We keep hearing the same thing from small food packers: the last job on the line is someone lifting 3 kg cartons onto pallets all day. I want a palletizing cell built round a collaborative robot arm, about 400 a year, with parts and assembly under €25,000. Cartons are 265 × 140 × 240 mm and arrive one by one, lengthwise, on a packing line whose rollers are 530 mm above the floor and which meets the cell at 60° to its front. It should stack ten a minute, four layers high, each within 2 mm of its place, on two 1200 × 1200 × 150 mm pallets that people swap with a pallet truck.

The arm has to carry 12 kg including its gripper, at 1300 mm reach, with the standard ISO 9409-1-50-4-M6 tool face. Some customers will move it to other jobs later, so the tool must be able to point in any direction. People work beside it without a fence. Anything that pushes cartons must stay under the 140 N that ISO/TS 15066 allows on a hand, and if power or air fails, neither the arm nor the cartons may drop. It's dusty, things get splashed and wiped down daily, so the arm needs IP54.

With both pallets it gets 3.4 × 2.6 m of floor. Keep the cell under 300 kg without pallets, because some of these floors are weak, and the arm under 40 kg so two people can lift it into place. We can bolt to the floor. There's a 100 to 240 V single-phase socket, 1500 W at most, and 6 bar air.

The designer's answer:

## What ten cartons a minute asks of the arm

One carton per trip leaves 6 s for a cycle; two leave 12 s. Two cartons and a gripper of about 2.4 kg weigh 8.4 kg. Three cartons leave only 3 kg for a longer gripper. I take pairs: twelve make a layer.

The rating case is harder: 12 kg at 1300 mm puts 12 × 9.81 × 1.3 = 153 N m on the shoulder. The links add about 121 N m, so J2 must hold 274 N m.

## Choosing the layout

| Question | Choice | Alternative, and why it loses |
|---|---|---|
| Arm | six axes between the pallets | A gantry needs a beam of about 3 m and posts near the pallet trucks. Four axes save two drives but keep the tool upright |
| Base | tube frame, 100 × 100 × 3 | A 20 mm steel plate of 1070 × 1420 mm weighs 240 kg alone |
| Making pairs | cross pusher onto a tray | Stopping two cartons in the lane leaves them end to end, 530 mm long |
| Reducer | strain wave | A planetary gear with 3 arcmin of play moves the tool 1.1 mm per joint |
| Brake | pin, ratchet and slip clutch | A disc brake's coil must pull off the whole clamping force; this pin is lifted with 2 N |

The outriggers stand 1420 mm apart. A pallet passes their beams with 60 mm a side and the sole plates with 30 mm.

## Reaching the far corner

The link lengths are 636.1, 557.9 and 106 mm, together 1300 mm to J6's axis. The farthest pair lies 1225 mm from J1. With the tool down and the 156.3 mm side offset taken out, J4 stands 1109 mm out, so it can work 442 mm above or below the shoulder at 1105 mm.

The cups hang 310 mm under J4's level. They reach carton tops from about 353 to 1237 mm high. The first layer's top is at 390 mm and the fourth's at 1110 mm. A fifth would be out of reach.

## Six joints from three sizes

| Axis | Static load | Lasting / peak torque |
|---|---|---|
| J1 | none; it accelerates the load | 216 / 353 N m |
| J2 | 274 N m | 216 / 353 N m |
| J3 | 117 N m | 108 / 157 N m |
| J4 | 12 × 9.81 × 0.106 = 12.5 N m from the payload, tool down | 39 / 54 N m |
| J5, J6 | near zero, tool down | 39 / 54 N m |

J2 and J3 exceed their lasting torque at the rating pose. The arm may pass it, or wait there on its brakes, but not work in it without pause. That limit is for turning reducers; at a standstill they bear up to their peak torque. J2's motor then holds 274 / 121 = 2.26 N m, and lastingly gives 216 / 121 / 0.75 = 2.38 N m, as it is sized for a reducer of 75% efficiency; J3's holds 1.16 of 1.43 N m. Whether J2's motor bears the heat of a long hold under power is to be tested. With a pair at the far corner J2 carries at most 8.4 × 9.81 × 1.215 + 121 = 221 N m, just over its lasting 216, for a moment; the average over a cycle, with acceleration, is to be worked out.

Each joint stacks reducer, frameless 48 V motor, brake, two encoders and driver board round a cable tube. The reducers turn the motor 121 times per output turn in J1 and J2, and 101 times elsewhere. At 120°/s the large motors run at 2420 rpm. Crossed roller bearings in the reducers carry the links.

The upper arm is 104 mm across with a 4.5 mm wall at its waist: 274 N m gives 8 N/mm². The forearm's waist, 73 mm outside and 67 inside, sees 117 N m and 11 N/mm².

Links join by spigots with radial screws, which can be driven from outside. At J2's peak each of twelve M5 screws carries 353 / 0.069 / 12 = 426 N. Rubber bands cover them.

## Stopping without dropping

When current fails, a spring drops a 4.9 mm pin among four ratchet teeth. The ratchet slips between bronze plates, which spares the gear. In J1 and J2 it slips at 2 × 0.2 × 500 N × 18.5 mm = 3.7 N m; J2 needs 274 / 121 = 2.3 N m. The price is some sag: up to a quarter turn of the rotor is 0.74° at J2, or 17 mm at full reach, plus the slip and what J3 and J4 add. Eight teeth would halve that turn, but at 2420 rpm they leave the pin under 2 ms between them, in which its 1.2 N spring moves it only 0.4 mm. So four stay; whether the pin catches at speed, and how far the tool sinks in all, is to be tested.

Eight cups hold the pair. At 0.7 bar of vacuum, two 60 mm and two 45 mm cups pull 618 N on each 29 N carton. The ejector sucks without current, and when air fails a non-return valve keeps the vacuum for a while, until it leaks away through the card. An air tank behind a check valve must feed the ejector until the arm, warned by a pressure switch, has set the pair down; its size is to be worked out.

## From single cartons to a pair

Twelve tapered rollers at 5° take the cartons round the 60° bend. Two motor rollers drive the line through belts; the queue runs at half speed to open a gap. A twin-rod cylinder pushes each carton toward the tray. The second carton moves the first along and stops about half on the rollers. Two 20 mm pistons at 1.5 bar give 94 N, twice the 45 N with which three cartons drag; 2 bar would give 125 N, and a regulator that drifts to 2.2 bar 138 N. The pusher passes fence, stop plate and rollers at 25 mm, so a finger is not sheared; at 8 mm over the rollers only its low force would protect one.

## What 400 a year does to the processes

The price aim rules out dies for eight different castings at 400 to 800 of each a year. Sand moulds with one core each suit them, with bores, spigots, faces and holes machined. Three joint sizes mean three cap moulds instead of six, and two driver boards serve all joints.

| Pieces | Material | Process and its demand |
|---|---|---|
| Foot, housings, upper arm tube, elbow | A356 | sand-cast, machined, painted; core openings at the ends |
| Forearm tube | 6061-T6 | turned from extruded tube; straight bore |
| Output flanges, bearing plates, cable tubes | 6061-T6 | turned, anodised |
| Motor shafts | 42CrMo4 | turned, bearing seats ground |
| Ratchets; friction plates | C45; phosphor bronze | laser-cut; ratchets hardened |
| Caps; their rings | PC-ABS; TPE | injection-moulded, parted at the rim |
| Frame, column, legs | 304 | sawn square tube, TIG-welded |
| Cabinet, conveyor sides, tray | 304 | laser-cut and bent |
| Gripper plate; cup rails | 6061-T6; 6063-T6 | laser-cut; sawn and drilled |

Stainless suits the wiping, and saves painting the large weldments. Reducers, motors, bearings, encoders, control box, rollers, cylinder, cups and valves are bought.

## Wires inside, air outside

Power and bus wires run through the cable tubes, 22 mm in J1 to J3 and 13 mm in J4 to J6, and twist between ties, so no slip rings are needed. An 8 mm air hose would leave too little of 13 mm for two harnesses and their plugs. It runs outside in a conduit, with loops at the shoulder, elbow and wrist.

## Building and servicing it

1. Bond the stator in, slide in the drive from the front and close it with the output flange. Fit brake, encoders and board from the back.
2. Weld and level the frame, then fit cabinet and control box.
3. Bolt down the foot and add joints outward, plugging each harness on the way.
4. Fit bands, caps, gripper, conduit and conveyor. Line the conveyor up with the pusher before anchoring it.

Three screws free a cap and open the way to brake and board.

## Targets against the design

| Target | Verdict |
|---|---|
| 12 kg at 1300 mm | Met in passing; holding on the brakes to be tested, as it rests on friction; a long hold under power to be tested for heat, as J2's motor needs 2.26 of its 2.38 N m; not for work there without pause (J2 274 against 216 N m, J3 117 against 108); whether other jobs need that, which would take larger reducers and motors, is to be asked of the buyer |
| Any tool direction, ISO tool face | Met, with 12 kg centred up to about 150 mm from the tool face: J4 then holds 12 × 9.81 × 0.284 = 33 N m and some 2 from the wrist itself, of 39 lasting |
| Four layers, two pallets | Met in reach; paths near the cabinet to be tested |
| Ten cartons a minute, within 2 mm | To be tested |
| Line at 530 mm and 60° | Met, roller tops at 530 mm and 12 × 5° = 60° |
| Pallets swapped by truck | Met in width; only 30 mm a side at the sole plates, so the truck needs careful steering |
| No fence | Missed as yet; the arm's contact force at working speed is not known and is to be tested; laser scanners must slow the arm near people to a speed that this test allows, at some cost in pace; how many it takes, and where loaded pallets don't hide a person from them, is to be worked out |
| Pusher under 140 N | Met for the steady push, 94 N at 1.5 bar; the impact at 0.3 m/s is to be tested |
| Nothing drops | Missed when air fails, as the vacuum lasts only as long as the cartons' card holds it; to be tested when current fails, as the arm sags before the pin catches; how much sag is allowed must be asked |
| Arm IP54 | Missed as yet, as foot and tool flange still need a seal each; those fitted in joints and caps are to be tested |
| Splashes and wiping | Missed as yet, as control box and main switch are not sealed; the rest is to be tested; straight rollers and anchors are of stainless steel, as zinc plating would corrode under daily wiping; the pusher's two screws are still of blackened steel, which rusts, and must be stainless too |
| 3.4 × 2.6 m | Met, 2.97 × 2.33 m with the conduit's loop at the pick |
| Cell under 300 kg | Not shown; as drawn, 107 kg of stand, 59 of cabinet, 59 of conveyor, 7 of gripper and small parts, 33 of arm and 14 of control box make about 279 kg; what scanners, air tank and sealed housings add is to be worked out |
| Arm under 40 kg | Met, 32.8 kg |
| Mains, 1500 W; 6 bar air | Air met by the bought units' ratings; mains met lastingly, 48 × 12 + 24 × 5 = 696 W before losses; the 30 A peak makes 1560 W for under a second, which the control box must buffer or limit |
| €25,000 | Not costed; sand casting, shared joint sizes and bought drives serve it; quotes must be summed before release |

There are three more weak spots, all open. Joint travel is limited by software, without hard stops; it needs these or a safety-rated limit. The cabinet round the control box is not sealed, so box and main switch need IP54 housings that still shed their heat; how much the box gives off, and how large a sealed case that takes, is to be worked out. The conduit's last loop bends too tightly for lasting duty at the ends of the wrist's range, which palletizing does not use; for other jobs the loop must be wider or the range narrower.

Next, since the model that follows has none of these changes yet:

1. Scanners, air tank, housings, the two missing seals, travel limits and stainless screws for the pusher: these hold up release.
2. Tests on the first arm, beginning with the brakes at speed and the heat in J2's motor with 12 kg at 1300 mm.

design.py (build123d, millimetres) builds the pieces and their assembly, and ends with product, the parts list, where each made piece names the folder of its shop programs. Its other words: bodies: what moves as one, the first standing still; joins: how the copies of a body hold; joints: a tree, each at 0 in the pose drawn; stops: copies that meet at the end of a range; couples: gears, screws, belts and cables; followers: pushed along until they touch; springs: their two ends; order: each copy with the way it comes from, and how far; show: about six seconds of the product at work; beside: lies by the product; yearly: how many are made in a year; spec: the ratings, loads, sizes and flows of such a product; drives: what moves each axis; tools: tool points with their payload; harnesses: wires and cables with their ends, holds and runs, cut to length. Part 1 of 6:

FILE: design.py
"""Palletizing cell: a six-axis collaborative arm (12 kg, 1300 mm) on a stainless cabinet, with suction gripper and roller conveyor."""

from collections import defaultdict
from dataclasses import dataclass
from functools import cache
from math import cos, hypot, radians, sin, sqrt, tan

from build123d import *


# ---------------------------------------------------------------- axes and pose
DECK = 940  # top of the cabinet
SHOULDER_HEIGHT = 165.2
UPPER_ARM, FOREARM = 636.1, 557.9
UPPER_OFFSET, WRIST_OFFSET = 182, 156.3  # sideways from J1
WRIST_LINK, TOOL_LINK = 106, 113.15
POSE = (9, 64, 59, -33, 90, 36)  # J1 to J6, from the arm pointing straight up
J1_ZERO, J6_ZERO = -90, 135  # J1 counts from the way to the conveyor, and J6 from where the conduit's last loop is least wound
TRAVEL = (270, 180, 166, 180, 180, 270)
SPEED = (120, 120, 180, 180, 180, 180)

# ---------------------------------------------------------------- fits and fasteners
SLIP, GLUE = 0.04, 0.06  # off the shaft's diameter
BEARING_GRIP, CAM_GRIP, TUBE_GRIP, SPIGOT_PLAY = 0.01, 0.04, 0.06, 0.1
LEAD = 0.5  # lead-in chamfer
GAP = 0.5  # between faces that turn past each other
PITCH = {2: 0.4, 2.5: 0.45, 3: 0.5, 4: 0.7, 5: 0.8, 6: 1, 8: 1.25, 10: 1.5, 12: 1.75, 16: 2}
CLEARANCE = {2: 2.4, 2.5: 2.9, 3: 3.4, 4: 4.5, 5: 5.5, 6: 6.6, 8: 9, 10: 11, 12: 13.5}
CAP_HEAD = {2: 3.8, 3: 5.5, 4: 7, 5: 8.5, 6: 10, 8: 13, 10: 16}  # ISO 4762
SUNK_HEAD = 2.24  # ISO 10642, times the thread
STRETCH = 0.6  # a band is drawn as fitted, this far into its seat; free, it is a twentieth smaller
SUNK = 0.3  # countersunk heads lie this far under a round skin
CORD, GROOVE_WIDTH, GROOVE_DEPTH = 1.5, 2, 1.15  # O-rings
DOWEL, DOWEL_LENGTH, DOWEL_PROUD = 3, 8, 3


@dataclass(frozen=True)
class Seat:
    """A spigot in a rim, held by a circle of radial screws under a rubber band."""
    name: str
    rim: float
    spigot: float
    bore: float
    length: float
    band: float  # thickness
    lip: float  # bare rim before the band
    screw_level: float
    screw: int
    screw_length: int
    count: int

    groove = property(lambda s: s.rim - 2 * s.band)
    band_end = property(lambda s: s.length + GAP + s.screw + 1)
    dowel_radius = property(lambda s: (s.spigot + s.bore) / 4)
    angles = property(lambda s: [(k + 0.5) * 360 / s.count for k in range(s.count)])


LARGE_SEAT = Seat("large", rim=152, spigot=138, bore=122, length=15, band=1.5, lip=2.5, screw_level=8.5, screw=5, screw_length=14, count=12)
UPPER_SEAT = Seat("upper arm", rim=138, spigot=124, bore=108, length=15, band=1.5, lip=0, screw_level=8, screw=5, screw_length=14, count=12)
MIDDLE_SEAT = Seat("middle", rim=118, spigot=106, bore=92, length=12, band=1.5, lip=2, screw_level=7, screw=4, screw_length=12, count=10)
SMALL_SEAT = Seat("small", rim=88, spigot=78, bore=66, length=9, band=1, lip=2, screw_level=5.5, screw=3, screw_length=10, count=8)
FOREARM_SEAT = Seat("forearm", rim=82, spigot=70, bore=56, length=12, band=1.5, lip=0, screw_level=6.5, screw=4, screw_length=12, count=8)


@dataclass(frozen=True)
class Stack:
    """Shaft, brake, encoders and board behind a motor. Diameters as far as the washer, and from the ratchet on radii from the joint's axis"""
    name: str
    shaft: float  # bearing bore
    bearing: float  # bearing outside
    bearing_name: str
    tube: float
    tube_bore: float
    steady: float  # outside of the thin bearing that steadies the tube's far end
    steady_name: str
    circlip: tuple  # DIN 471: groove's diameter and width, the clip's thickness
    washer: float  # DIN 988, outside
    ratchet: float  # root radius
    catch: float
    posts: float
    board: float
    encoder: float

    bore = property(lambda s: s.tube + 1)
    collar = property(lambda s: s.shaft + 3.5)
    thread = property(lambda s: s.shaft - 1)
    tail = property(lambda s: s.shaft - 5)
    flats = property(lambda s: s.tail - 1.5)
    opening = property(lambda s: s.catch + 3)
    boss = property(lambda s: s.steady + 4)
    washer_level = property(lambda s: HUB_LEVEL - s.circlip[2] - SHEET)


WRIST_STACK = Stack("wrist", shaft=25, bearing=37, bearing_name="ball bearing 6805-2RS 25x37x7", tube=15, tube_bore=13, steady=21, steady_name="ball bearing 6702-2Z 15x21x4",
                    circlip=(19, 1.3, 1.2), washer=28, ratchet=15, catch=21.5, posts=33.5, board=38, encoder=18.5)
ARM_STACK = Stack("arm", shaft=35, bearing=47, bearing_name="ball bearing 6807-2RS 35x47x7", tube=25, tube_bore=22, steady=32, steady_name="ball bearing 6705-2Z 25x32x4",
                  circlip=(28.6, 1.6, 1.5), washer=42, ratchet=22, catch=29, posts=49, board=53, encoder=24)
BEARING_WIDTH, STEADY_WIDTH, WAVE_WASHER, LOCK_RING, THREAD_PITCH, RELIEF, TAIL_PLAY = 7, 4, 1, 4, 1, 2, 0.02
SNAP_RING, SNAP_GROOVE, SNAP_LAND = (2, 1.5), (0.6, 1.6), 1.5  # the ring's section; its groove's depth and width
SEAL_WIDTH, SEAL_GRIP = 7, 0.3
STEADY_PLAY = 0.02  # in the tube bearing's seat, for retaining compound
POST_ANGLES, LEAD_ANGLE, READ_ANGLE = (60, 180, 300), 120, 270
DRIVER_AMPS = {ARM_STACK: 10, WRIST_STACK: 3}  # at the rated torque; 16 and 4 A for seconds at the peak
# levels above a housing's deck
SHEET = 1.5  # friction plates, support washer and bracket
CLUTCH_LEVEL, RATCHET_THICK, RATCHET_TEETH = -4.5, 2, 4
RATCHET_LEVEL = CLUTCH_LEVEL + SHEET
CLUTCH_SPRING_LEVEL = RATCHET_LEVEL + RATCHET_THICK + SHEET
CATCH_PIN, CATCH_BORE, CATCH_STROKE = 4.9, 5, 3
CATCH_FORK, LINK_PIN, LINK_DROP = (2.5, 4.5), (1, 5), 1.7  # the fork's width and depth; its cross pin, and how far that lies under the top
TANG, TANG_EYE = (1, 3.2), (2.4, 1.2)  # the plunger's flat end and its slot: it floats 0.6 each way in the fork, so that the catch block alone guides the pin
CATCH_BLOCK, CATCH_SCREW, CATCH_SCREW_Y = (11, 6), 4, 13  # the block's width and thickness
HUB_LEVEL, TAIL_END, HUB_END = 9, 14.5, 19
RING_THICK, OUTPUT_RING_THICK, OUTPUT_RING_WIDTH, READ_GAP, HEAD_HIGH = 2, 5, 6, 0.6, 2.9
POST, POST_STUD, BOARD_THICK = 20, 6, 1.6
BOARD_LEVEL = POST
OUTPUT_RING_LEVEL = BOARD_LEVEL + BOARD_THICK + HEAD_HIGH + READ_GAP
BRACKET_LEVEL = BOARD_LEVEL + BOARD_THICK + POST
SPRING_OUTSIDE, SPRING_WIRE, SPRING_FREE, SPRING_COILS = 4.6, 0.3, 17, 10  # 1.2 N with the pin lifted, 0.9 N with it dropped
SOLENOID_SIZE, SOLENOID_LENGTH, SOLENOID_SCREWS, SOLENOID_THREAD, PLUNGER = 13, 16, 9, 4.5, 3.5
CAP_WALL, CAP_EDGE, NOTCH, RING_LIP = 2.2, 4, 8, 2.5
BEAD, BEAD_WALLS = 0.5, (0.6, 1.6)  # the cap ring's sealing beads: height, and depths under the skin


@dataclass(frozen=True)
class Joint:
    """One size of joint. z runs from the shoulder that the output flange sits on to the cap, x toward the side neck."""
    name: str
    seat: Seat
    stack: Stack
    barrel: float
    cap: float
    front: float  # to the neck's axis
    length: float
    seam: tuple  # housing's end: level on the axis, slant
    cap_seam: tuple
    chamber: float
    deck: float
    cap_circle: float
    cap_post: float
    gear_size: int
    ratio: int
    gear: float
    gear_length: float
    gear_circle: float
    output_circle: float
    spline: float
    spline_length: float
    pilot: float
    gear_screw: int  # length
    stator: float
    rotor: float
    iron: float
    winding: float
    clutch: float  # newtons of the brake's wave spring: the rotor slips at 3.7, 1.85 and 0.7 N m, over what holds the load and under what the gear bears for a moment
    rated: float
    peak: float

    screw = property(lambda j: j.seat.screw)
    z_floor = property(lambda j: j.seat.length + GAP)
    z_output = property(lambda j: j.seat.band_end)
    z_front = property(lambda j: j.z_output + GAP)
    z_hub = property(lambda j: j.z_output + WAVE_WASHER + BEARING_WIDTH)
    z_race = property(lambda j: j.z_output + j.spline_length)
    z_ring = property(lambda j: j.z_race - 2)
    z_gear = property(lambda j: j.z_output + j.gear_length)
    z_hat = property(lambda j: j.z_gear - 3)
    z_bearing = property(lambda j: j.z_gear + 1 - BEARING_WIDTH)
    z_plate = property(lambda j: j.z_gear + j.screw + 1)
    z_iron = property(lambda j: j.z_plate + 1 + j.winding)
    z_step = property(lambda j: j.z_iron + j.iron)
    z_lip = property(lambda j: j.z_step + j.winding + 1)
    own_posts = property(lambda j: j.cap_circle != j.stack.posts)
    z_boss = property(lambda j: j.deck + j.cap_post + (0 if j.own_posts else BRACKET_LEVEL + SHEET))


LARGE = Joint("large", LARGE_SEAT, ARM_STACK, barrel=160, cap=151, front=99, length=199, seam=(159, 14), cap_seam=(168, 11), chamber=147, deck=120, cap_circle=67, cap_post=70,
              gear_size=32, ratio=120, gear=142, gear_length=42, gear_circle=132, output_circle=100, spline=110, spline_length=22, pilot=82, gear_screw=40, stator=110, rotor=62, iron=24, winding=6, clutch=500, rated=216, peak=353)
MIDDLE = Joint("middle", MIDDLE_SEAT, ARM_STACK, barrel=124, cap=117, front=78, length=157, seam=(119, 21), cap_seam=(128, 17), chamber=113, deck=90, cap_circle=49, cap_post=16,
               gear_size=25, ratio=100, gear=110, gear_length=34, gear_circle=102, output_circle=77, spline=85, spline_length=19, pilot=64, gear_screw=30, stator=85, rotor=52, iron=17, winding=4.5, clutch=250, rated=108, peak=157)
SMALL = Joint("small", SMALL_SEAT, WRIST_STACK, barrel=92, cap=86, front=58, length=126, seam=(89, 19), cap_seam=(97, 14), chamber=83, deck=69, cap_circle=33.5, cap_post=6,
              gear_size=17, ratio=100, gear=80, gear_length=26.5, gear_circle=74, output_circle=54, spline=60, spline_length=14.5, pilot=44, gear_screw=25, stator=60, rotor=36, iron=12, winding=3, clutch=140, rated=39, peak=54)
GEAR_SCREWS, OUTPUT_SCREWS = 12, 16
# With the full load at full reach J2 holds 274 and J3 117 N m, between rated and peak torque: a pose that the arm passes, and in which it waits on its brakes.


@dataclass(frozen=True)
class Housing:
    """A joint's barrel with its side neck."""
    name: str
    joint: Joint
    seat: Seat
    neck: float
    side: float  # from the joint's axis to the neck's shoulder
    blend: float
    drives_on: bool = False  # another joint's output flange sits on the neck


SHOULDER_HOUSING = Housing("Shoulder housing", LARGE, LARGE_SEAT, neck=146, side=UPPER_OFFSET - LARGE.front, blend=2.5, drives_on=True)
UPPER_HOUSING = Housing("Upper arm housing", LARGE, UPPER_SEAT, neck=135, side=88, blend=6)
ELBOW_HOUSING = Housing("Elbow housing", MIDDLE, MIDDLE_SEAT, neck=113, side=68, blend=3)
FOREARM_HOUSING = Housing("Forearm housing", SMALL, FOREARM_SEAT, neck=80, side=68, blend=10)
WRIST_HOUSING = Housing("Wrist housing", SMALL, SMALL_SEAT, neck=83, side=WRIST_LINK - SMALL.front, blend=2, drives_on=True)
HOUSINGS = (SHOULDER_HOUSING, UPPER_HOUSING, ELBOW_HOUSING, FOREARM_HOUSING, WRIST_HOUSING, WRIST_HOUSING)

# ---------------------------------------------------------------- foot, links, end module
FOOT, FOOT_RIM, FOOT_NECK = 203, 14, 148
FOOT_HEIGHT = SHOULDER_HEIGHT - LARGE.front
FOOT_CIRCLE, FOOT_POCKET, FOOT_PIN = 175, 24, 6  # circle and pins
FOOT_BOLT_ANGLES, FOOT_PIN_ANGLES = (45, 135, 225, 315), (0, 180)
GLAND_LEVEL, GLAND_REACH, GLAND_BOSS, GLAND_THREAD, FOOT_ROOM = 32, 98, 34, 20, 140
FOREARM_OFFSET = WRIST_OFFSET - WRIST_LINK
ELBOW_SIDE = UPPER_OFFSET - FOREARM_OFFSET - MIDDLE.front
ELBOW_REACH, ELBOW_FACE, ELBOW_WALL = 82, 115, 4.5
UPPER_TUBE = UPPER_ARM - UPPER_HOUSING.side - ELBOW_HOUSING.side
FOREARM_TUBE = FOREARM - ELBOW_REACH - FOREARM_HOUSING.side
UPPER_WAIST, UPPER_FLARES, UPPER_WALL = 104, (130, 100), 4.5
FOREARM_WAIST, FOREARM_FLARES, FOREARM_BORE = 73, (110, 190), 67
END_LENGTH = TOOL_LINK - SMALL.front
END_BODY, END_STEP, END_DISC, END_CIRCLE, END_SCREWS = 39, 83, 5, 75, 6
END_SEAM = (3, 1, 0.6)  # the groove under J6's band: level, width, depth
LIGHT_TOP, LIGHT_BOTTOM, LIGHT_WALL, LIGHT_EDGE, LIGHT_SCREWS = 31, 50, 2.2, 5, 4
LAMP_WINDOWS, LAMP_WINDOW, LIGHT_PIPE = 6, 4, 8
BUTTON_ANGLES, SOCKET_ANGLES, BUTTON_LEVEL, BUTTON_RECESS = (45, 135, 180), (225, 315), 14, 14
IO_BOARD, IO_POSTS, IO_POST, IO_POST_ANGLES = 31.5, 27.5, 6, (30, 150, 270)
IO_MAST, IO_MAST_Y = 30, 5.9  # the post beside the axis that J6's wires are tied to
TOOL_FACE, TOOL_CIRCLE, TOOL_RECESS, TOOL_PIN = 63, 50, 31.5, 6  # ISO 9409-1-50-4-M6

# ---------------------------------------------------------------- stand and cabinet
BEAM, BEAM_WALL, BEAM_CORNER, BEAM_TOP = 100, 3, 6, 200  # square tube of the floor frame
NEAR_OUTRIGGER, POST_X, RAIL_X, JACK_X = -660, 535, 230, 430
BAY = 1420  # between the outriggers' middles: a pallet passes the sole plates with 30 a side, and the beams with 60
OUTRIGGER_Y = NEAR_OUTRIGGER, NEAR_OUTRIGGER + BAY
SLEEPER_Y = (-100, 100, 600)  # two under the column, one under the cabinet's far end
SOLE, SOLE_THICK, SOLE_HOLES, ANCHOR, ANCHOR_PROUD = 160, 10, 130, 12, 6
COLUMN, COLUMN_WALL, COLUMN_CORNER = 200, 5, 10
BED, BED_THICK, ARM_PLATE, ARM_PLATE_THICK = 300, 10, 260, 20
CABINET_LENGTH, CABINET_WIDTH, PANEL = 1300, 380, 2
EAVE, KERB, STILE, MULLION = 40, 35, 50, (60, 20)  # flanges of top, floor and ends
DOOR_EDGE, DOOR_GAP, DOOR_LEVELS = 632, 4, (215, 915)
DOOR_SCREW_EDGE, DOOR_SCREW_LEVELS = 14, (280, 565, 850)
HANDLE_LEVEL, HANDLE_SPAN, HANDLE_REACH, HANDLE_ROD = 795, 140, 35, 10
CABLE_HOLE, CABLE_HOLE_LEVEL = 80, 590
CONSOLE_WIDTH, CONSOLE = 320, ((320, 0), (320, 85), (400, 165), (610, 30), (610, 0))  # y and height above the top
HATCH, HATCH_Y = (240, 220), 465  # in the top, under the console
ENTRY, ENTRY_X, ENTRY_LEVEL, ENTRY_SCREWS = (100, 52, 20), -10, 30, 116
ENTRY_BORES = {"conduit": (-20, 32), "arm": (22, 11)}  # x and diameter; the conduit slides, the arm cable is gripped
RESERVE_CLAMP = (-55, 860)  # x and z on the far end panel, where the conduit starts
SCREEN, SCREEN_BODY, SCREEN_SCREWS, SCREEN_X, STOP_X = (220, 170, 6), (184, 130, 30), (204, 154), 35, -118
CONTROL_BOX, CONTROL_BOX_Y, CONTROL_BOX_SCREWS = (220, 330, 290), 385, (245, 280)
REGULATOR_Y, REGULATOR_SCREWS = -250, 76
CLINCH_SHANK, CLINCH_BODY = 6.4, 8.7  # self-clinching nut M5
EARTH_STUD, EARTH_STUD_LENGTH, RING_TERMINAL = (120, 170), 16, 1  # x and y on the floor
ENTRY_STUDS = ((-10, 760), (40, 760))  # x and z on the far end panel: the cord's earth, and the control box's
LOCK_WASHER = (10, 5.3, 0.6)  # DIN 6798 A, pressed flat; its teeth are left off
CORD_TAB, CORD_TAB_AT, MAINS_CORD = (70, 40, 6), (10, 640), 8.5  # x and z on the far end panel
ISOLATOR_X, ISOLATOR_LEVEL, PANEL_MOUNT = 110, 800, 22  # main switch and air shut-off, either side of the far end panel's middle
ISOLATOR, SHUT_OFF = (48, 48, 56), (30, 44, 40)
STOP_LEGEND = (60, 22.3, 1)  # the yellow disc under the stop button
NUT = {5: (8, 4.7), 8: (13, 6.8), 12: (18, 10.8), 16: (24, 14.8)}  # ISO 4032: across the flats, height
WASHER, THIN_NUT = {8: 1.6, 12: 2.5}, 6  # ISO 7089; ISO 4035 M12

# ---------------------------------------------------------------- conveyor
BED_LEVEL, NEAR_SIDE, LANE, LANE_END, BEND_START = 530, -1095, 340, 162, -445
ROLLER, ROLLER_PITCH, FIRST_ROLLER, ROLLERS = 50, 75, 120, 8
MOTOR_ROLLERS, QUEUE_START = (3, 6), 5  # one drives the rollers before the pusher, and one the queue behind them
AXLE, ROLLER_GAP, BELT, BELT_CIRCLE, BELT_LANES = 12, 10, 5, 45, (35, 55)
STUB_COLLAR, STUB_FLATS, STUB_LENGTH, STUB_BORE, STUB_HOLE = 14, 11, 15, 6, 16  # a motor roller's hollow hexagon with M12 x 1 on its corners, and its hole in the far side
TORQUE_PLATE, TORQUE_SCREWS, SWING_IN = (60, 24, 3), 44, 10  # the roller goes in at this slant, stub first
BEND_RADIUS, BEND_SWEEP, BEND_ROLLERS = 610, 60, 12  # 5 degrees apart, the pitch of belt-driven roller curves
TAPER, TAPER_BELT_CIRCLE = 2.3, 61  # half the angle of the bend's rollers, whose cones meet on the bend's axis
SIDE_HEIGHT, SIDE_FLANGE, SIDE_THICK = 120, 30, 3
INNER_RISE, SPARE_HOLE = 20, 9  # the bend's inner side stands higher than the others; the sides are pierced halfway between the axles, too
TRAY_STEP, TRAY_BEVEL = 2, (1.5, 15)  # the tray's floor lies this far under the rollers' tops; its nose is ground down so far, at this angle
SIDE_TOP = BED_LEVEL - TRAY_STEP - PANEL
LEG, LEG_WALL, LEG_CORNER, LEG_LEVELS, LEG_CAP, LEG_X, LEG_ANGLE, RUNG_LEVEL = 40, 2, 4, (90, 450), 12, -200, 28, 300
PAD, PAD_SCREWS, PAD_ANCHOR, PAD_EDGE, FOOT_DISC = (140, 100, 6), 60, 8, 12, 80
TRAY_FROM, TRAY_REACH, TRAY_LIP, TRAY_APRON, APRON_BACK = -220, 290, 35, 18, 10
GUSSET, GUSSET_X = (250, 110), (TRAY_FROM + 15, LANE_END - 18)
LIP_BACK, LIP_START = 3, 14  # the lip stands back from the stop plate's face, and begins behind the nose
STATION, STATION_AT, STATION_SCREWS, STATION_PLUG = (68, 68, 52), (-262, -1210, 438), 84, 24  # the emergency stop beside the tray, and the hole for its plug
STOP_PLATE = ((-1098, -690), (300, 548))  # y and z
FINGER_GAP, FENCE_END = 25, -105  # ISO 13854: the pusher passes fence, stop plate and rollers no closer
PUSHER_SPAN, PUSHER_LEVELS = (FENCE_END + FINGER_GAP, LANE_END - FINGER_GAP), (BED_LEVEL + FINGER_GAP, BED_LEVEL + FINGER_GAP + 48)  # its 94 N stay under the 140 N that ISO/TS 15066 allows on a hand
PUSHER_FLANGE, PUSHER_FACE, PUSHER_STROKE, PUSHER_SLOT, PUSHER_SLOT_LEVEL = 20, NEAR_SIDE + LANE + 14, 275, (36, 12), 587
FAR_SLOTS, RAM_LEVEL = 2, 573  # like slots in the far side, under the pusher; the rods pass low through the cable hole
RAM, RAM_Y, RAM_BORE, RAM_ROD, RAM_RODS = (62, 25, PUSHER_STROKE + 80), -640, 20, 10, 28  # twin-rod cylinder in the cabinet
RAM_HEAD, RAM_HEAD_SCREWS, RAM_SCREWS, RAM_VALVE = (60, 24, 12), 44, (76, (-80, -320)), (40, 36, 80)
RAM_HEAD_THREAD = 3  # for countersunk screws, whose heads lie flush in the pusher's sheet
RAM_BEAM, RAM_BEAM_END = (110, 30, 3), -590
JUNCTION, JUNCTION_AT, JUNCTION_LID, JUNCTION_WALL = (380, 270, 120), (-870, 390), 22, 4
JUNCTION_SCREWS, GLAND_SPACING = ((-150, 150), (-60, 100)), 120
SENSOR, SENSOR_SCREWS, SENSOR_EYE, SENSOR_Y = (40, 20, 12), 28, 10, (-1135, -1270)
STOP_SENSOR, QUEUE_SENSOR_X = (-855, 538), -235  # y and z
FENCE_HEIGHT, FENCE_BACK = 30, 6  # the strip along the outside of the bend, set back from the web
GUIDE, GUIDE_FACE, GUIDE_STRAIGHT, GUIDE_LEVEL = (12, 50), -948, (-290, -310), 575
GUIDE_FLARE = (60, 36, 260)  # radius, angle and length: it begins over the bend's inner side, outside the lane
GUIDE_BOSS = (16, 12)  # for a rod
GUIDE_POSTS, GUIDE_POST, GUIDE_ROD, GUIDE_ROD_LENGTHS, KNOB = (-320, -425), (24, 63), 12, (185, 110), (40, 16)

# ---------------------------------------------------------------- gripper, conduit and load
CARTON, CARTON_GAP, PAIR_GAP = (265, 140, 240), 1, 5  # within a pair, and from pair to pair on the stack
GRIPPER_COLUMN, COLUMN_SHAFT, COLUMN_FLANGE = 105, 38, 8
COLUMN_PILOT, COLUMN_CIRCLE = (14, 4), 27  # diameter and length; its screws come from under the plate
GRIPPER_PLATE, PLATE_LUG, PLATE_WINDOW, PLATE_WINDOW_Y = (108, 160, 8), 18, (60, 38), 44
PLATE_TONGUES = (((-48, 52), -122), ((-24, 24), 104))  # from x to x, and out to y: one for ejector and clamp, one for the valve
CUP_RAIL, CUP_RAIL_X, CUP_RAIL_SCREWS = (20, 250, 16), 80, GRIPPER_PLATE[1] - PLATE_LUG
CUP_PITCH = (CARTON[1] + CARTON_GAP) / 2  # each cup stands in the middle of a flap, clear of the seam
CUPS, CUP_THREAD = tuple(((k - 1.5) * CUP_PITCH, diameter) for k, diameter in enumerate((60, 45, 45, 60))), 10  # place along the rail, diameter; thread M10 x 1
CUP_STEM, CUP_HEIGHT = 32, 36
CUP_SPIGOT, CUP_BARB = (9, 8), (12.5, 3)  # diameter and length
CUP_HOSE, MAIN_HOSE = 6, 8
MANIFOLD, MANIFOLD_X, MANIFOLD_PITCH = (20, 84, 24), 42, 18
MANIFOLD_BORE, MANIFOLD_SCREWS = (7, 14), 36  # the bore's diameter and height
EJECTOR, EJECTOR_XY, EJECTOR_SCREWS = (26, 58, 36), (-34, -91), 36
VALVE, VALVE_Y, VALVE_SCREWS, VALVE_PLUG = (44, 26, 36), 88, 26, (20, 22, 12)
AIR_LEVEL, SILENCER = 27, (12, 14)  # of the ports for compressed air; diameter and length
CONDUITS = {"base": (18, 25), "arm": (23, 31), "wrist": (14, 20)}  # bore and outside of each length; the last is a size thinner, to bear the ends of the wrist's range
HOLDER_HEIGHT, HOLDER_BALL, HOLDER_TILT, STRAP_WIDTH = 74, 23, 35, 22
STRAP_LEVELS = {"upper arm": (85, 345), "forearm": (75, 335)}
HOLDER_TURNS = {"upper arm": ((0, 0), (15, 35)), "forearm": ((-10, -35), (0, 0))}  # the strap round its tube, and the holder on its stud
WRIST_BRACKET = (105, 24, 6)  # from the last holder's stud to the wrist clamp, width, thickness
WRIST_CLAMP = (25, 45)  # swing and level; it stands over J4 and not beyond it, where the turning gripper would pinch the conduit
GRIPPER_CLAMP = (20, 20, 30)  # swing, level and tilt
PALLET, PALLET_HEIGHT, PALLET_DECK, PALLET_FOOT, PALLET_RUNNER, PALLET_X = 1200, 150, 35, 160, 25, 885
PALLET_Y = sum(OUTRIGGER_Y) / 2
STACK_X, STACK_Y, STACK_COLUMNS = 840, -540, 310


# ================================================================ features
CUT = Mode.SUBTRACT
UPRIGHT, HANGING = (Align.CENTER, Align.CENTER, Align.MIN), (Align.CENTER, Align.CENTER, Align.MAX)
FLIP = Rot(180, 0, 0)


def polar(radius, angle):
    return radius * cos(radians(angle)), radius * sin(radians(angle))


def around(radius, angles, z=0):
    """Places on a circle, upright. angles: a list, or a count that is spaced evenly either side of +x."""
    angles = [(k + 0.5) * 360 / angles for k in range(angles)] if isinstance(angles, int) else angles
    return [Rot(0, 0, a) * Pos(radius, 0, z) for a in angles]


def grid(xs, ys, z=0):
    return [Pos(x, y, z) for x in xs for y in ys]


def either(size):
    return -size / 2, size / 2


def radial(radius, angles, z):
    """Places on a round skin, with z pointing outward."""
    return [p * Rot(0, 90, 0) for p in around(radius, angles, z)]


def chamfered(points):
    """A closed outline in which a third number cuts that corner."""
    out = []
    for before, here, after in zip(points[-1:] + points[:-1], points, points[1:] + points[:1]):
        for other in (before, after) if len(here) > 2 else ():
            share = here[2] / hypot(other[0] - here[0], other[1] - here[1])
            out.append((here[0] + (other[0] - here[0]) * share, here[1] + (other[1] - here[1]) * share))
        out += [here] * (len(here) == 2)
    return out


def turned(outline, mode=Mode.ADD, at=Location()):
    """Revolves an outline of (diameter, z) or (diameter, z, chamfer) about the z axis of at."""
    with BuildSketch(Plane(at * Plane.XZ.location)) as half:
        Polygon(*chamfered([(p[0] / 2, *p[1:]) for p in outline]), align=None)
    revolve(half.sketch, Axis(at), mode=mode)


def sleeve(outside, bore, z0, z1, edge=0):
    """The outline of a plain ring, or of a rod if it has no bore."""
    out, inside = (edge,) * bool(edge), (edge,) * bool(edge and bore)
    return [(bore, z0, *inside), (outside, z0, *out), (outside, z1, *out), (bore, z1, *inside)]


def drilled(places, diameter, depth):
    with Locations(*places):
        Cylinder(diameter / 2, depth, align=HANGING, mode=CUT)


def tapped(places, size, depth):
    """Blind threads, drilled three pitches deeper."""
    drilled(places, size, depth)
    drilled(places, tap_drill(size), depth + 3 * PITCH[size])


def tap_drill(size):
    return round(size - PITCH[size] + 0.001, 1)


def countersunk(places, size, depth):
    head = SUNK_HEAD * size
    drilled(places, CLEARANCE[size], depth)
    with Locations(*(p * Pos(0, 0, 1) for p in places)):
        Cone(size / 2, head / 2 + 1, (head - size) / 2 + 1, align=HANGING, mode=CUT)


def spigot_outline(seat):
    return [(seat.bore, 0), (seat.spigot - SPIGOT_PLAY, 0), (seat.spigot - SPIGOT_PLAY, seat.length, LEAD), (seat.bore, seat.length)]


def spigot_screws(seat, at=Location()):
    return [at * p for p in radial(seat.spigot / 2 + 0.5, seat.angles, seat.screw_level)]


def dowel_place(seat, at=Location()):
    return at * Pos(seat.dowel_radius, 0, seat.length)


def spigot_holes(seat, at=Location(), dowel=True):
    drilled(spigot_screws(seat, at), seat.screw, (seat.spigot - seat.bore) / 2 + 1)
    if dowel:
        drilled([dowel_place(seat, at)], DOWEL, DOWEL_LENGTH - DOWEL_PROUD)


def rim_screws(seat, at=Location()):
    return [at * p for p in radial(seat.groove / 2 - SUNK, seat.angles, seat.screw_level)]


def rim_holes(seat, at=Location()):
    countersunk(rim_screws(seat, at), seat.screw, (seat.groove - seat.spigot) / 2 + 0.5)


def slant(seam):
    level, angle = seam
    return Plane(Pos(0, 0, level) * Rot(0, -angle, 0))


def neck_place(housing):
    """The neck's shoulder, z pointing out of it and x toward the cap."""
    return Location(Plane((housing.side, 0, housing.joint.front), x_dir=(0, 0, 1), z_dir=(1, 0, 0)))


# ================================================================ the arm's skin
@cache
def barrel_skin(j, wall=0):
    """Housing, ring and cap of a joint are cut from this one body."""
    with BuildPart() as skin:
        with BuildSketch(Plane.XZ):
            with BuildLine():
                flank = ThreePointArc((j.seat.rim / 2 - wall, j.z_front), (j.barrel / 2 - wall, j.front), (j.cap / 2 - wall, j.length - wall))
                Polyline(flank @ 1, (0, j.length - wall), (0, j.z_front), flank @ 0)
            make_face()
        revolve(axis=Axis.Z)
        fillet(skin.edges().group_by(Axis.Z)[-1], CAP_EDGE - wall)
    return skin.part


@cache
def housing_skin(h):
    with BuildPart() as skin:
        add(barrel_skin(h.joint).rotate(Axis.Z, 180))
        with Locations(neck_place(h)):
            Cylinder(h.neck / 2, h.side, align=HANGING)
        saddle = [e for e in skin.edges(Select.NEW) if e.geom_type == GeomType.BSPLINE]
        fillet(saddle, h.blend)
    return skin.part


def link_flank(seats, length, waist, flares, wall=0):
    """A link tube's flank as (radius, z): it flares from its waist to each end along an arc."""
    (a, b), r = seats, waist / 2 - wall
    ends = (a.rim / 2 - wall, a.band_end + 2), (b.rim / 2 - wall, length - b.band_end - 2)
    return ends[0], (r, flares[0]), (r, length - flares[1]), ends[1]


def elbow_sections(wall=0):
    """Circles across the bend. J3's shoulder is the plane x = -ELBOW_SIDE, and the forearm leaves along +z."""
    face, end, count = ELBOW_FACE / 2, FOREARM_SEAT.rim / 2, 9
    inner = Edge.make_bezier((-ELBOW_SIDE, 0, face), (-end - 5, 0, face), (-end, 0, face + 9), (-end, 0, ELBOW_REACH))
    outer = Edge.make_bezier((-ELBOW_SIDE, 0, -face), (end - 8, 0, -face), (end, 0, -face + 45), (end, 0, ELBOW_REACH))
    sections = []
    for k in range(count):
        a, b = inner @ (k / (count - 1)), outer @ (k / (count - 1))
        across = (a - b).normalized()
        with BuildSketch(Plane((a + b) / 2, x_dir=across, z_dir=Vector(across.Z, 0, -across.X))) as section:
            Circle((a - b).length / 2 - wall)
        sections.append(section.sketch)
    return sections


ELBOW_INLET = Location(Plane((-ELBOW_SIDE, 0, 0), x_dir=(0, 0, -1), z_dir=(-1, 0, 0)))
ELBOW_OUTLET = Pos(0, 0, ELBOW_REACH)


@cache
def elbow_skin(wall=0):
    with BuildPart() as skin:
        loft(elbow_sections(wall))
    return skin.part


# ================================================================ housings, links and covers
def housing_bore(j):
    """What is bored from the output side: the gear's register, the stator's seat and the room for its winding."""
    return [(j.gear + 2 * LEAD, j.z_front), (j.gear, j.z_front + LEAD), (j.gear, j.z_plate), (j.stator + 2 * LEAD, j.z_plate), (j.stator, j.z_plate + LEAD), (j.stator, j.z_step),
            (j.stator - 2, j.z_step), (j.stator - 2, j.z_lip), (2 * j.stack.opening, j.z_lip), (2 * j.stack.opening, j.deck)]


def lead_slot(j):
    """Radii of the two ends of the slot that takes the stator's leads up through the deck, its width and its floor."""
    return j.stator / 2 - 3, max(j.stator / 2 + 5, j.stack.board - 1), 6, j.z_step + 0.5


def cored_reliefs(j):
    """The cable's way past the motor; in the large housing also pockets between the posts. Sketch and floor level"""
    with BuildSketch() as relief:
        Circle(j.chamber / 2 - 1)
        Circle(j.stator / 2 + 6, mode=CUT)
        if j.own_posts:
            with PolarLocations(j.cap_circle, len(POST_ANGLES), POST_ANGLES[0]):
                Rectangle(30, 12, mode=CUT)
            fillet(relief.vertices(), 4)
        else:
            Rectangle(j.barrel, j.stack.tube, align=(Align.MIN, Align.CENTER), mode=Mode.INTERSECT)
    return relief.sketch, j.z_plate + 4 * j.screw


@cache
def housing_room(h):
    """The cored room inside the neck, which opens into the chamber behind the deck."""
    j, (sketch, floor) = h.joint, cored_reliefs(h.joint)
    with BuildPart() as room:
        with Locations(neck_place(h) * Pos(0, 0, h.seat.length + 10)):
            Cylinder(h.seat.bore / 2, h.side + h.seat.length + 10, align=HANGING)
        Cylinder(j.gear / 2 + 3.5, floor, align=UPRIGHT, mode=CUT)
        Cylinder(j.chamber / 2 - 2, j.deck + 2, align=UPRIGHT, mode=CUT)
        extrude(Plane.XY.offset(floor) * sketch, j.deck + 4 - floor)
    return room.part


def gear_holes(j):
    return [p * FLIP for p in around(j.gear_circle / 2, GEAR_SCREWS, j.z_plate)]


def gear_thread(j):
    return j.z_ring + j.gear_screw - j.z_plate + 2 * PITCH[j.screw]


def deck_holes(j):
    return around(j.stack.posts, POST_ANGLES, j.deck) + (around(j.cap_circle, POST_ANGLES, j.deck) if j.own_posts else [])


def catch_screws(t, z):
    """On the posts' circle, either side of the post behind the catch pin."""
    return grid([-sqrt(t.posts ** 2 - CATCH_SCREW_Y ** 2)], either(2 * CATCH_SCREW_Y), z)


@cache
def make_housing(h):
    j, neck = h.joint, neck_place(h)
    start, end, width, floor = lead_slot(j)
    with BuildPart() as housing:
        add(housing_skin(h))
        split(bisect_by=slant(j.seam), keep=Keep.BOTTOM)
        turned(spigot_outline(h.seat), at=neck)
        add(housing_room(h), mode=CUT)
        turned([(0, j.z_front), *housing_bore(j), (0, j.deck)], CUT)
        turned(sleeve(j.chamber, 0, j.deck, j.length), CUT)
        with BuildSketch(Plane.XY.offset(floor)):
            with Locations(polar((start + end) / 2, LEAD_ANGLE)):
                SlotCenterToCenter(end - start, width, rotation=LEAD_ANGLE)
        extrude(amount=j.deck - floor, mode=CUT)
        tapped(gear_holes(j), j.screw, gear_thread(j))
        tapped(deck_holes(j), 3, POST_STUD + 1)
        tapped(catch_screws(j.stack, j.deck), CATCH_SCREW, POST_STUD + 1.5)
        spigot_holes(h.seat, neck, dowel=h.drives_on)
    return housing.part


@cache
def make_cap(j):
    with BuildPart() as cap:
        add(barrel_skin(j))
        add(cap_room(j), mode=CUT)
        split(bisect_by=slant(j.cap_seam), keep=Keep.TOP)
        add(cap_notches(j, 0, j.z_boss + CAP_WALL), mode=CUT)
        drilled(around(j.cap_circle, POST_ANGLES, j.z_boss + CAP_WALL), CLEARANCE[3], CAP_WALL)
    return cap.part


def cap_notches(j, wall, floor):
    """The three screw notches in a cap's edge, or with wall the bosses round them."""
    with BuildPart() as notches:
        for place in around(j.cap_circle, POST_ANGLES, floor):
            with BuildSketch(Plane(place)):
                with Locations((10, 0)):
                    SlotCenterToCenter(20, NOTCH + 2 * wall)
            extrude(amount=j.length - floor + 1, taper=-1.5)
    return notches.part


@cache
def cap_room(j):
    with BuildPart() as room:
        add(barrel_skin(j, CAP_WALL))
        add(cap_notches(j, CAP_WALL - 0.4, j.z_boss), mode=CUT)
    return room.part


@cache
def make_cap_ring(j):
    """The soft ring (30 Shore A) between housing and cap. Its lip stands in the housing, and the cap's screws press its two beads flat."""
    lip = j.chamber - 0.4
    with BuildPart() as band:
        add(barrel_skin(j))
        split(bisect_by=slant(j.seam), keep=Keep.TOP)
        split(bisect_by=slant(j.cap_seam), keep=Keep.BOTTOM)
    with BuildPart() as beads:
        add(barrel_skin(j, BEAD_WALLS[0]))
        add(barrel_skin(j, BEAD_WALLS[1]), mode=CUT)
        split(bisect_by=slant(j.seam).offset(-BEAD), keep=Keep.TOP)
        split(bisect_by=slant(j.cap_seam).offset(BEAD), keep=Keep.BOTTOM)
    with BuildPart() as ring:
        turned(sleeve(lip, 0, j.front - 20, j.length))
        split(bisect_by=slant(j.seam).offset(-RING_LIP), keep=Keep.TOP)
        split(bisect_by=slant(j.cap_seam), keep=Keep.BOTTOM)
        add([band.part, beads.part])
        turned(sleeve(lip - 2.4, 0, 0, j.length), CUT)
    return ring.part


@cache
def make_band(seat):
    with BuildPart() as band:
        turned(sleeve(seat.rim, seat.groove - STRETCH, seat.lip, seat.band_end - 0.2))
    return band.part


UPPER_LINK = ((UPPER_SEAT, MIDDLE_SEAT), UPPER_TUBE, UPPER_WAIST, UPPER_FLARES)
FOREARM_LINK = ((FOREARM_SEAT, FOREARM_SEAT), FOREARM_TUBE, FOREARM_WAIST, FOREARM_FLARES)


def link_ends(link):
    return Location(), Pos(0, 0, link[1]) * FLIP


@cache
def link_body(link, wall=0):
    """A link tube as one solid, or with wall the room in it."""
    length, (a, b, c, d) = link[1], link_flank(*link, wall)
    with BuildPart() as body:
        with BuildSketch(Plane.XZ):
            with BuildLine():
                TangentArc(b, a, tangent=(0, -1))
                Line(b, c)
                TangentArc(c, d, tangent=(0, 1))
                Polyline(d, (d[0], length), (0, length), (0, 0), (a[0], 0), a)
            make_face()
        revolve(axis=Axis.Z)
    return body.part


@cache
def link_room(link, wall):
    """Behind each socket the wall is as thick as the socket's, and thins toward the waist."""
    (first, last), length, waist, _ = link
    with BuildPart() as room:
        add(link_body(link, wall))
        for seat, end in zip((first, last), link_ends(link)):
            bore = min(seat.spigot - 3, waist - 2 * wall) if seat.spigot < waist else seat.spigot - 3
            turned([(bore, -1), (seat.rim, -1), (seat.rim, seat.band_end + 12), (bore, seat.band_end + 3)], CUT, end)
    return room.part


def link_sockets(link):
    for seat, end in zip(link[0], link_ends(link)):
        turned([(0, 0), (seat.spigot + 2 * LEAD, 0), (seat.spigot, LEAD), (seat.spigot, seat.length + 1), (0, seat.length + 1)], CUT, end)
        turned(sleeve(seat.rim + 2, seat.groove, 0, seat.band_end), CUT, end)
        rim_holes(seat, end)


@cache
def make_upper_tube():
    with BuildPart() as tube:
        add(link_body(UPPER_LINK))
        add(link_room(UPPER_LINK, UPPER_WALL), mode=CUT)
        link_sockets(UPPER_LINK)
    return tube.part


@cache
def make_forearm_tube():
    with BuildPart() as tube:
        add(link_body(FOREARM_LINK))
        turned(sleeve(FOREARM_BORE, 0, 0, FOREARM_TUBE), CUT)
        link_sockets(FOREARM_LINK)
    return tube.part


@cache
def elbow_room():
    with BuildPart() as room:
        add(elbow_skin(ELBOW_WALL))
        for seat, end in ((MIDDLE_SEAT, ELBOW_INLET), (FOREARM_SEAT, ELBOW_OUTLET)):
            turned([(seat.bore, 1), (seat.rim + 4, 1), (seat.rim + 4, -9), (seat.bore, -4)], CUT, end)
            turned(sleeve(seat.bore - 0.2, 0, -4, seat.length + 10), at=end)
    return room.part


@cache
def make_elbow():
    with BuildPart() as elbow:
        add(elbow_skin())
        for seat, end in ((MIDDLE_SEAT, ELBOW_INLET), (FOREARM_SEAT, ELBOW_OUTLET)):
            turned([(0, 0), *spigot_outline(seat)[1:3], (0, seat.length)], at=end)
        add(elbow_room(), mode=CUT)
        spigot_holes(MIDDLE_SEAT, ELBOW_INLET)
        spigot_holes(FOREARM_SEAT, ELBOW_OUTLET, dowel=False)
    return elbow.part


FOOT_TOP = Pos(0, 0, FOOT_HEIGHT)
GLAND_PLACE = Pos(0, GLAND_REACH, GLAND_LEVEL) * Rot(-90, 0, 0)


@cache
def foot_skin():
    with BuildPart() as skin:
        with BuildSketch(Plane.XZ) as half:
            Polygon((0, 0), (FOOT / 2, 0), (FOOT / 2 - 0.5, FOOT_RIM), (FOOT_NECK / 2 + 0.5, FOOT_HEIGHT - 6), (FOOT_NECK / 2, FOOT_HEIGHT), (0, FOOT_HEIGHT), align=None)
            fillet(half.vertices().filter_by_position(Axis.Y, 1, FOOT_HEIGHT - 1), 6)
        revolve(axis=Axis.Z)
        with BuildSketch(Plane.XY.offset(FOOT_RIM - 4)):  # the cable gland's boss, on the far side
            with Locations((0, GLAND_REACH - 15)):
                Rectangle(GLAND_BOSS, 30 + 0.6)
        extrude(amount=GLAND_LEVEL + GLAND_BOSS / 2 - FOOT_RIM + 4, taper=1)
    return skin.part


def foot_room_outline():
    bore = LARGE_SEAT.bore
    return [(FOOT_ROOM + 1, 0), (FOOT_ROOM, FOOT_RIM + 16), (bore + 12, FOOT_HEIGHT - 10), (bore, FOOT_HEIGHT - 4), (bore, FOOT_HEIGHT + LARGE_SEAT.length)]


@cache
def make_foot():
    with BuildPart() as foot:
        add(foot_skin())
        turned([(0, 0), *spigot_outline(LARGE_SEAT)[1:3], (0, LARGE_SEAT.length)], at=FOOT_TOP)
        turned([(0, 0), *foot_room_outline(), (0, FOOT_HEIGHT + LARGE_SEAT.length)], CUT)
        with BuildSketch(Plane.XY.offset(FOOT_RIM)):
            with PolarLocations(FOOT_CIRCLE / 2 + 10, len(FOOT_BOLT_ANGLES), FOOT_BOLT_ANGLES[0]):
                SlotCenterToCenter(20, FOOT_POCKET)
        extrude(amount=FOOT_HEIGHT - FOOT_RIM, mode=CUT)
        drilled(around(FOOT_CIRCLE / 2, FOOT_BOLT_ANGLES, FOOT_RIM), CLEARANCE[10], FOOT_RIM)
        drilled([p * FLIP for p in around(FOOT_CIRCLE / 2, FOOT_PIN_ANGLES)], FOOT_PIN, 10)
        drilled([GLAND_PLACE * Pos(0, 0, 1)], GLAND_THREAD - 1.5, 32)
        drilled([GLAND_PLACE * Pos(0, 0, 1)], GLAND_THREAD, 11)
        spigot_holes(LARGE_SEAT, FOOT_TOP)
    return foot.part


# ================================================================ inside a joint: made pieces
def flange_outline(j):
    s, t = j.seat, j.stack
    groove = j.z_output + 3
    return [(s.spigot, 0, LEAD), (s.groove, 0, 0.3), (s.groove, j.z_output, 0.3), (j.pilot - SLIP, j.z_output),
            (j.pilot - SLIP, groove), (j.pilot - 2 * GROOVE_DEPTH, groove), (j.pilot - 2 * GROOVE_DEPTH, groove + GROOVE_WIDTH), (j.pilot - SLIP, groove + GROOVE_WIDTH),
            (j.pilot - SLIP, j.z_hub, LEAD), (t.bearing, j.z_hub, LEAD), (t.bearing, j.z_output), (t.tube + 1, j.z_output), (t.tube + 1, j.z_floor, LEAD), (s.spigot, j.z_floor)]


@cache
def make_output_flange(j):
    with BuildPart() as flange:
        turned(flange_outline(j))
        drilled(around(j.output_circle / 2, OUTPUT_SCREWS, j.z_output), CLEARANCE[j.screw], j.z_output)
        drilled([Pos(j.seat.dowel_radius, 0, j.z_floor) * FLIP], DOWEL + 0.2, DOWEL_PROUD - GAP + 0.5)
        rim_holes(j.seat)
    return flange.part


def tube_end(j):
    return j.deck + OUTPUT_RING_LEVEL + OUTPUT_RING_THICK


def cable_tube_outline(j):
    t = j.stack
    return [(t.tube_bore, j.z_floor - 2, 0.6), (t.tube + 4, j.z_floor - 2, 0.3), (t.tube + 4, j.z_floor), (t.tube + 1 + TUBE_GRIP, j.z_floor), (t.tube + 1 + TUBE_GRIP, j.z_output - 0.5),
            (t.tube - SLIP, j.z_output), (t.tube - SLIP, tube_end(j), 0.3), (t.tube_bore, tube_end(j), 0.4)]


@cache
def make_cable_tube(j):
    with BuildPart() as tube:
        turned(cable_tube_outline(j))
    return tube.part


def shaft_levels(j):
    """Where the lock ring's thread begins, the shoulder that the clutch lies on, and the tail's end."""
    return j.z_step + 1, j.deck + CLUTCH_LEVEL, j.deck + TAIL_END


def shaft_seats(j):
    """The ground seats as (diameter, from, to): front bearing, wave generator, rear bearing, and the tail for clutch and encoder hub."""
    seat, cam = j.stack.shaft + BEARING_GRIP, j.stack.shaft + 2 + CAM_GRIP
    return (seat, j.z_hub - BEARING_WIDTH, j.z_hub), (cam, j.z_hub, j.z_race), (seat, j.z_bearing, j.z_gear + 1), (j.stack.tail - TAIL_PLAY, *shaft_levels(j)[1:])


def shaft_outline(j, stock=0):
    t, (start, shoulder, end), clip = j.stack, shaft_levels(j), j.deck + HUB_LEVEL
    (seat, cam, _, tail), root, (groove, width, _) = (diameter + stock for diameter, *_ in shaft_seats(j)), t.thread - 1.4, t.circlip
    return [(t.bore, j.z_hub - BEARING_WIDTH, 0.3), (seat, j.z_hub - BEARING_WIDTH, LEAD), (seat, j.z_hub), (cam, j.z_hub, 0.3), (cam, j.z_race), (t.collar, j.z_race), (t.collar, j.z_bearing),
            (seat, j.z_bearing), (seat, j.z_gear + 1), (t.shaft - GLUE, j.z_gear + 1.5), (t.shaft - GLUE, start - RELIEF), (root, start - RELIEF), (root, start), (t.thread, start), (t.thread, shoulder, 0.6),
            (tail, shoulder), (tail, clip - width), (groove, clip - width), (groove, clip), (tail, clip), (tail, end, 0.3), (t.bore, end, 0.3)]


@cache
def make_motor_shaft(j):
    t, (_, shoulder, end) = j.stack, shaft_levels(j)
    with BuildPart() as shaft:
        turned(shaft_outline(j))
        with Locations(*around(t.flats / 2 + 5, (0, 180), shoulder)):
            Box(10, t.shaft, end - shoulder, align=UPRIGHT, mode=CUT)
    return shaft.part


def plate_outline(j):
    t, seat, nose = j.stack, j.stack.bearing - 2 * BEARING_GRIP, j.z_bearing - SNAP_GROOVE[1] - SNAP_LAND
    return [(seat, nose, 0.3), (t.bearing + 4, nose, 0.3), (t.bearing + 4, j.z_gear), (j.gear - SPIGOT_PLAY, j.z_gear, 0.3), (j.gear - SPIGOT_PLAY, j.z_plate, LEAD),
            (t.bearing - 3, j.z_plate, 0.3), (t.bearing - 3, j.z_gear + 1), (seat, j.z_gear + 1)]


def snap_groove(j):
    """A snap ring in front of the rear bearing locates the shaft, and takes the wave generator's thrust."""
    depth, width = SNAP_GROOVE
    return sleeve(j.stack.bearing + 2 * depth, j.stack.bearing - 1, j.z_bearing - width, j.z_bearing)


def hub_seal(j):
    """Mean diameter of the O-ring on the output flange's pilot."""
    return j.pilot - GROOVE_DEPTH

def plate_seal(j):
    """Mean diameter of the O-ring on the gear's back."""
    return j.gear_circle - 14 + CORD


@cache
def make_bearing_plate(j):
    with BuildPart() as plate:
        turned(plate_outline(j))
        turned(snap_groove(j), CUT)
        turned(sleeve(plate_seal(j) + GROOVE_WIDTH, plate_seal(j) - GROOVE_WIDTH, j.z_gear, j.z_gear + GROOVE_DEPTH), CUT)
        drilled(around(j.gear_circle / 2, GEAR_SCREWS, j.z_plate), CLEARANCE[j.screw], j.z_plate - j.z_gear)
    return plate.part


@cache
def make_ratchet(t):
    """It turns freely on the shaft's tail, and is carried round by the two friction plates."""
    with BuildPart() as ratchet:
        with BuildSketch() as face:
            Circle(t.ratchet)
            with PolarLocations(0, RATCHET_TEETH, 45):
                Polygon((t.ratchet - 2, -4), (t.catch + 1, -2), (t.catch + 1, 2), (t.ratchet - 2, 4), align=None)
            fillet(face.vertices().filter_by(lambda v: abs(v.Y) > 1), 0.8)
            Circle(t.tail / 2 + 0.1, mode=CUT)
        extrude(amount=RATCHET_THICK)
    return ratchet.part


@cache
def make_friction_plate(t):
    with BuildPart() as plate:
        with BuildSketch():
            Circle(t.ratchet)
            with BuildSketch(mode=CUT):
                Circle(t.tail / 2 + 0.05)
                Rectangle(t.flats + 0.1, t.shaft, mode=Mode.INTERSECT)
        extrude(amount=SHEET)
    return plate.part


@cache
def make_catch_block(t):
    """Guides the catch pin, and leads the braking force into the deck."""
    width, thick = CATCH_BLOCK
    with BuildPart() as block:
        with BuildSketch():
            for screw in catch_screws(t, 0):
                SlotCenterPoint((screw.position + Vector(-t.catch, 0)) / 2, (-t.catch, 0), width)
        extrude(amount=thick)
        drilled([Pos(-t.catch, 0, thick)], CATCH_BORE, thick)
        countersunk(catch_screws(t, thick), CATCH_SCREW, thick)
    return block.part


def catch_pin_outline(stock=0):
    return [(0, 0), (CATCH_PIN + stock, 0, 0.3 + stock / 2), (CATCH_PIN + stock, BOARD_LEVEL), (0, BOARD_LEVEL)]


LINK_PLACE = Pos(0, LINK_PIN[1] / 2, BOARD_LEVEL - LINK_DROP) * Rot(-90, 0, 0)


@cache
def make_catch_pin():
    with BuildPart() as pin:
        turned(catch_pin_outline())
        drilled([LINK_PLACE], *LINK_PIN)
        with BuildSketch(Plane.YZ):
            with Locations((0, BOARD_LEVEL)):
                SlotOverall(2 * CATCH_FORK[1], CATCH_FORK[0], rotation=90)
        extrude(amount=CATCH_PIN, both=True, mode=CUT)
    return pin.part


SOLENOID_FACE = BRACKET_LEVEL - SOLENOID_LENGTH
SPRING_FITTED = SOLENOID_FACE - BOARD_LEVEL


@cache
def make_brake_spring():
    with BuildPart() as spring:
        turned(sleeve(SPRING_OUTSIDE, SPRING_OUTSIDE - 2 * SPRING_WIRE, 0, SPRING_FITTED))
    return spring.part


def hub_outline(t):
    flange, seat, floor = 2 * t.encoder - 4, t.steady + STEADY_PLAY, HUB_END - STEADY_WIDTH
    return [(t.tail, HUB_LEVEL, 0.3), (flange, HUB_LEVEL, 0.3), (flange, TAIL_END), (t.boss - GLUE, TAIL_END), (t.boss - GLUE, HUB_END, 0.3), (seat, HUB_END, 0.2), (seat, floor), (t.tail, floor)]


def hub_screw(t, radius):
    return radial(radius, [180], (HUB_LEVEL + TAIL_END) / 2)


@cache
def make_encoder_hub(t):
    """Carries the motor encoder's ring and the bearing of the cable tube, both bonded. A set screw holds it, so that it comes off for work on the brake."""
    with BuildPart() as hub:
        turned(hub_outline(t))
        drilled(hub_screw(t, t.encoder - 1.5), 3, t.encoder - t.tail / 2)
    return hub.part


def folded(path, thickness, radius, start, end):
    """Sheet folded along a path of (y, z) points on its middle line, from x = start to end."""
    with BuildSketch(Plane.YZ.offset(start)) as section:
        with BuildLine() as line:
            FilletPolyline(*path, radius=radius + thickness / 2)
        trace(line.edges(), thickness)
    extrude(section.sketch, end - start, dir=(1, 0, 0))


BRACKET_HUB, BRACKET_EYE, SPOKE = 12.5, 7, 7
TIE_POST, TIE_POST_LENGTH, TIE_SHANK, TIE_OFFSET = 6, 9, 3, 3


def tie_posts(t):
    """One beside the axis, one over the board's notch. They stand on the bracket where the cap has the room, and else hang under it."""
    return [Pos(x - TIE_POST / 2 - 0.2, 0) * (Pos(0, 0, SHEET) * FLIP if t is ARM_STACK else Pos()) for x in (-TIE_OFFSET, t.posts)]


@cache
def make_cable_bracket(t):
    """Carries the solenoid, and the posts that the harnesses are tied to."""
    with BuildPart() as bracket:
        with BuildSketch():
            with Locations((BRACKET_EYE - TIE_OFFSET - 1.5, 0)):
                Circle(BRACKET_HUB)
            with PolarLocations(t.posts / 2, len(POST_ANGLES), POST_ANGLES[0]):
                SlotCenterToCenter(t.posts, SPOKE)
            with Locations((-t.catch, 0)):
                RectangleRounded(SOLENOID_SIZE, SOLENOID_SIZE + 2, 3)
            SlotCenterPoint((t.posts / 2, 0), (t.posts - SPOKE / 2, 0), SPOKE)
            with Locations((BRACKET_EYE - TIE_OFFSET, 0)):
                Circle(BRACKET_EYE, mode=CUT)
        extrude(amount=SHEET)
        drilled(around(t.posts, POST_ANGLES, SHEET), CLEARANCE[3], SHEET)
        drilled(solenoid_screws(t, SHEET), CLEARANCE[2], SHEET)
        drilled([Pos(p.position.X, 0, SHEET) for p in tie_posts(t)], TIE_SHANK, SHEET)
    return bracket.part


@cache
def make_tie_post():
    with BuildPart() as post:
        turned([(0, -TIE_POST_LENGTH), (TIE_POST, -TIE_POST_LENGTH, 0.4), (TIE_POST, -TIE_POST_LENGTH + 1.5), (TIE_POST - 1, -TIE_POST_LENGTH + 2), (TIE_POST - 1, -2), (TIE_POST, -1.5), (TIE_POST, 0),
                (TIE_SHANK, 0), (TIE_SHANK, SHEET), (0, SHEET)])
    return post.part


def solenoid_screws(t, z):
    return [Pos(-t.catch, side * SOLENOID_SCREWS / 2, z) for side in (1, -1)]


BOARD_NOTCHES = ((0, 16, 5), (LEAD_ANGLE, 8, 4))  # angle, width, depth: the harness and the stator's leads pass here


def read_radii(t):
    """The motor encoder's head hangs under the board, and the output encoder's stands on it."""
    return t.encoder - 2.5, t.tube / 2 + 5


def board_sockets(t):
    """Supply in and out, bus in and out, motor, brake."""
    if t is ARM_STACK:
        return {"J1": (27, 19), "J2": (27, -19), "J3": (39, 19), "J4": (39, -19), "J5": (-3, 43.5), "J6": (-37, -17)}
    return {"J1": (18, 15), "J2": (18, -15), "J3": (28, 13), "J4": (28, -13), "J5": (-3, 30.5), "J6": (-27, -14)}


@cache
def make_driver_board(t):
    with BuildPart() as board:
        with BuildSketch():
            Circle(t.board)
            Circle(t.tube / 2 + 1.5, mode=CUT)
            for angle, width, depth in BOARD_NOTCHES:
                with Locations(polar(t.board + width / 2 - depth, angle)):
                    Circle(width / 2, mode=CUT)
        extrude(amount=BOARD_THICK)
        drilled(around(t.posts, POST_ANGLES, BOARD_THICK), 3.2, BOARD_THICK)
        drilled([Pos(-t.catch, 0, BOARD_THICK)], CATCH_BORE + 1.5, BOARD_THICK)
    return board.part


# ================================================================ inside a joint: bought pieces
def race(j):
    """The crossed rollers' circle, and the depth of its V."""
    return j.output_circle + 3 * j.screw, j.screw


@cache
def make_circular_spline(j):
    with BuildPart() as spline:
        turned([(j.pilot, j.z_output, LEAD), (j.spline, j.z_output, LEAD), (j.spline, j.z_race), (j.pilot - 1, j.z_race), (j.pilot - 1, j.z_hub + GAP), (j.pilot, j.z_hub + GAP)])
        drilled(around(j.output_circle / 2, OUTPUT_SCREWS, j.z_race), CLEARANCE[j.screw], j.spline_length)
    return spline.part


def race_line(j, play):
    (circle, depth), middle = race(j), (j.z_race + j.z_hat) / 2
    return [(circle + play, middle - depth), (circle + play - depth, middle), (circle + play, middle + depth)]


@cache
def make_inner_race(j):
    circle, top = race(j)[0], j.z_hat - GAP
    with BuildPart() as ring:
        turned([(j.pilot + 2, j.z_race), (circle, j.z_race), *race_line(j, 0), (circle, top), (j.pilot + 2, top)])
        drilled([p * FLIP for p in around(j.output_circle / 2, OUTPUT_SCREWS, j.z_race)], j.screw, top - j.z_race)
    return ring.part


@cache
def make_outer_race(j):
    bore = race(j)[0] + 0.1
    with BuildPart() as ring:
        turned([(bore, j.z_ring), (j.gear - SLIP, j.z_ring, LEAD), (j.gear - SLIP, j.z_hat), (bore, j.z_hat), *race_line(j, 0.1)[::-1]])
        drilled(around(j.gear_circle / 2, GEAR_SCREWS, j.z_hat), CLEARANCE[j.screw], j.z_hat - j.z_ring)
    return ring.part


@cache
def make_flexspline(j):
    teeth, bore, z = j.pilot - 1.1, j.pilot - 2.1, j.z_hub + GAP
    with BuildPart() as hat:
        turned([(bore, z), (teeth, z), (teeth, j.z_gear - 1.5), (race(j)[0], j.z_gear - 1.5), (race(j)[0], j.z_hat), (j.gear - SLIP, j.z_hat), (j.gear - SLIP, j.z_gear, LEAD),
                (plate_seal(j) - 6, j.z_gear), (plate_seal(j) - 6, j.z_gear - 1), (bore, j.z_gear - 1)])
        drilled(around(j.gear_circle / 2, GEAR_SCREWS, j.z_gear), CLEARANCE[j.screw], j.z_gear - j.z_hat)
    return hat.part
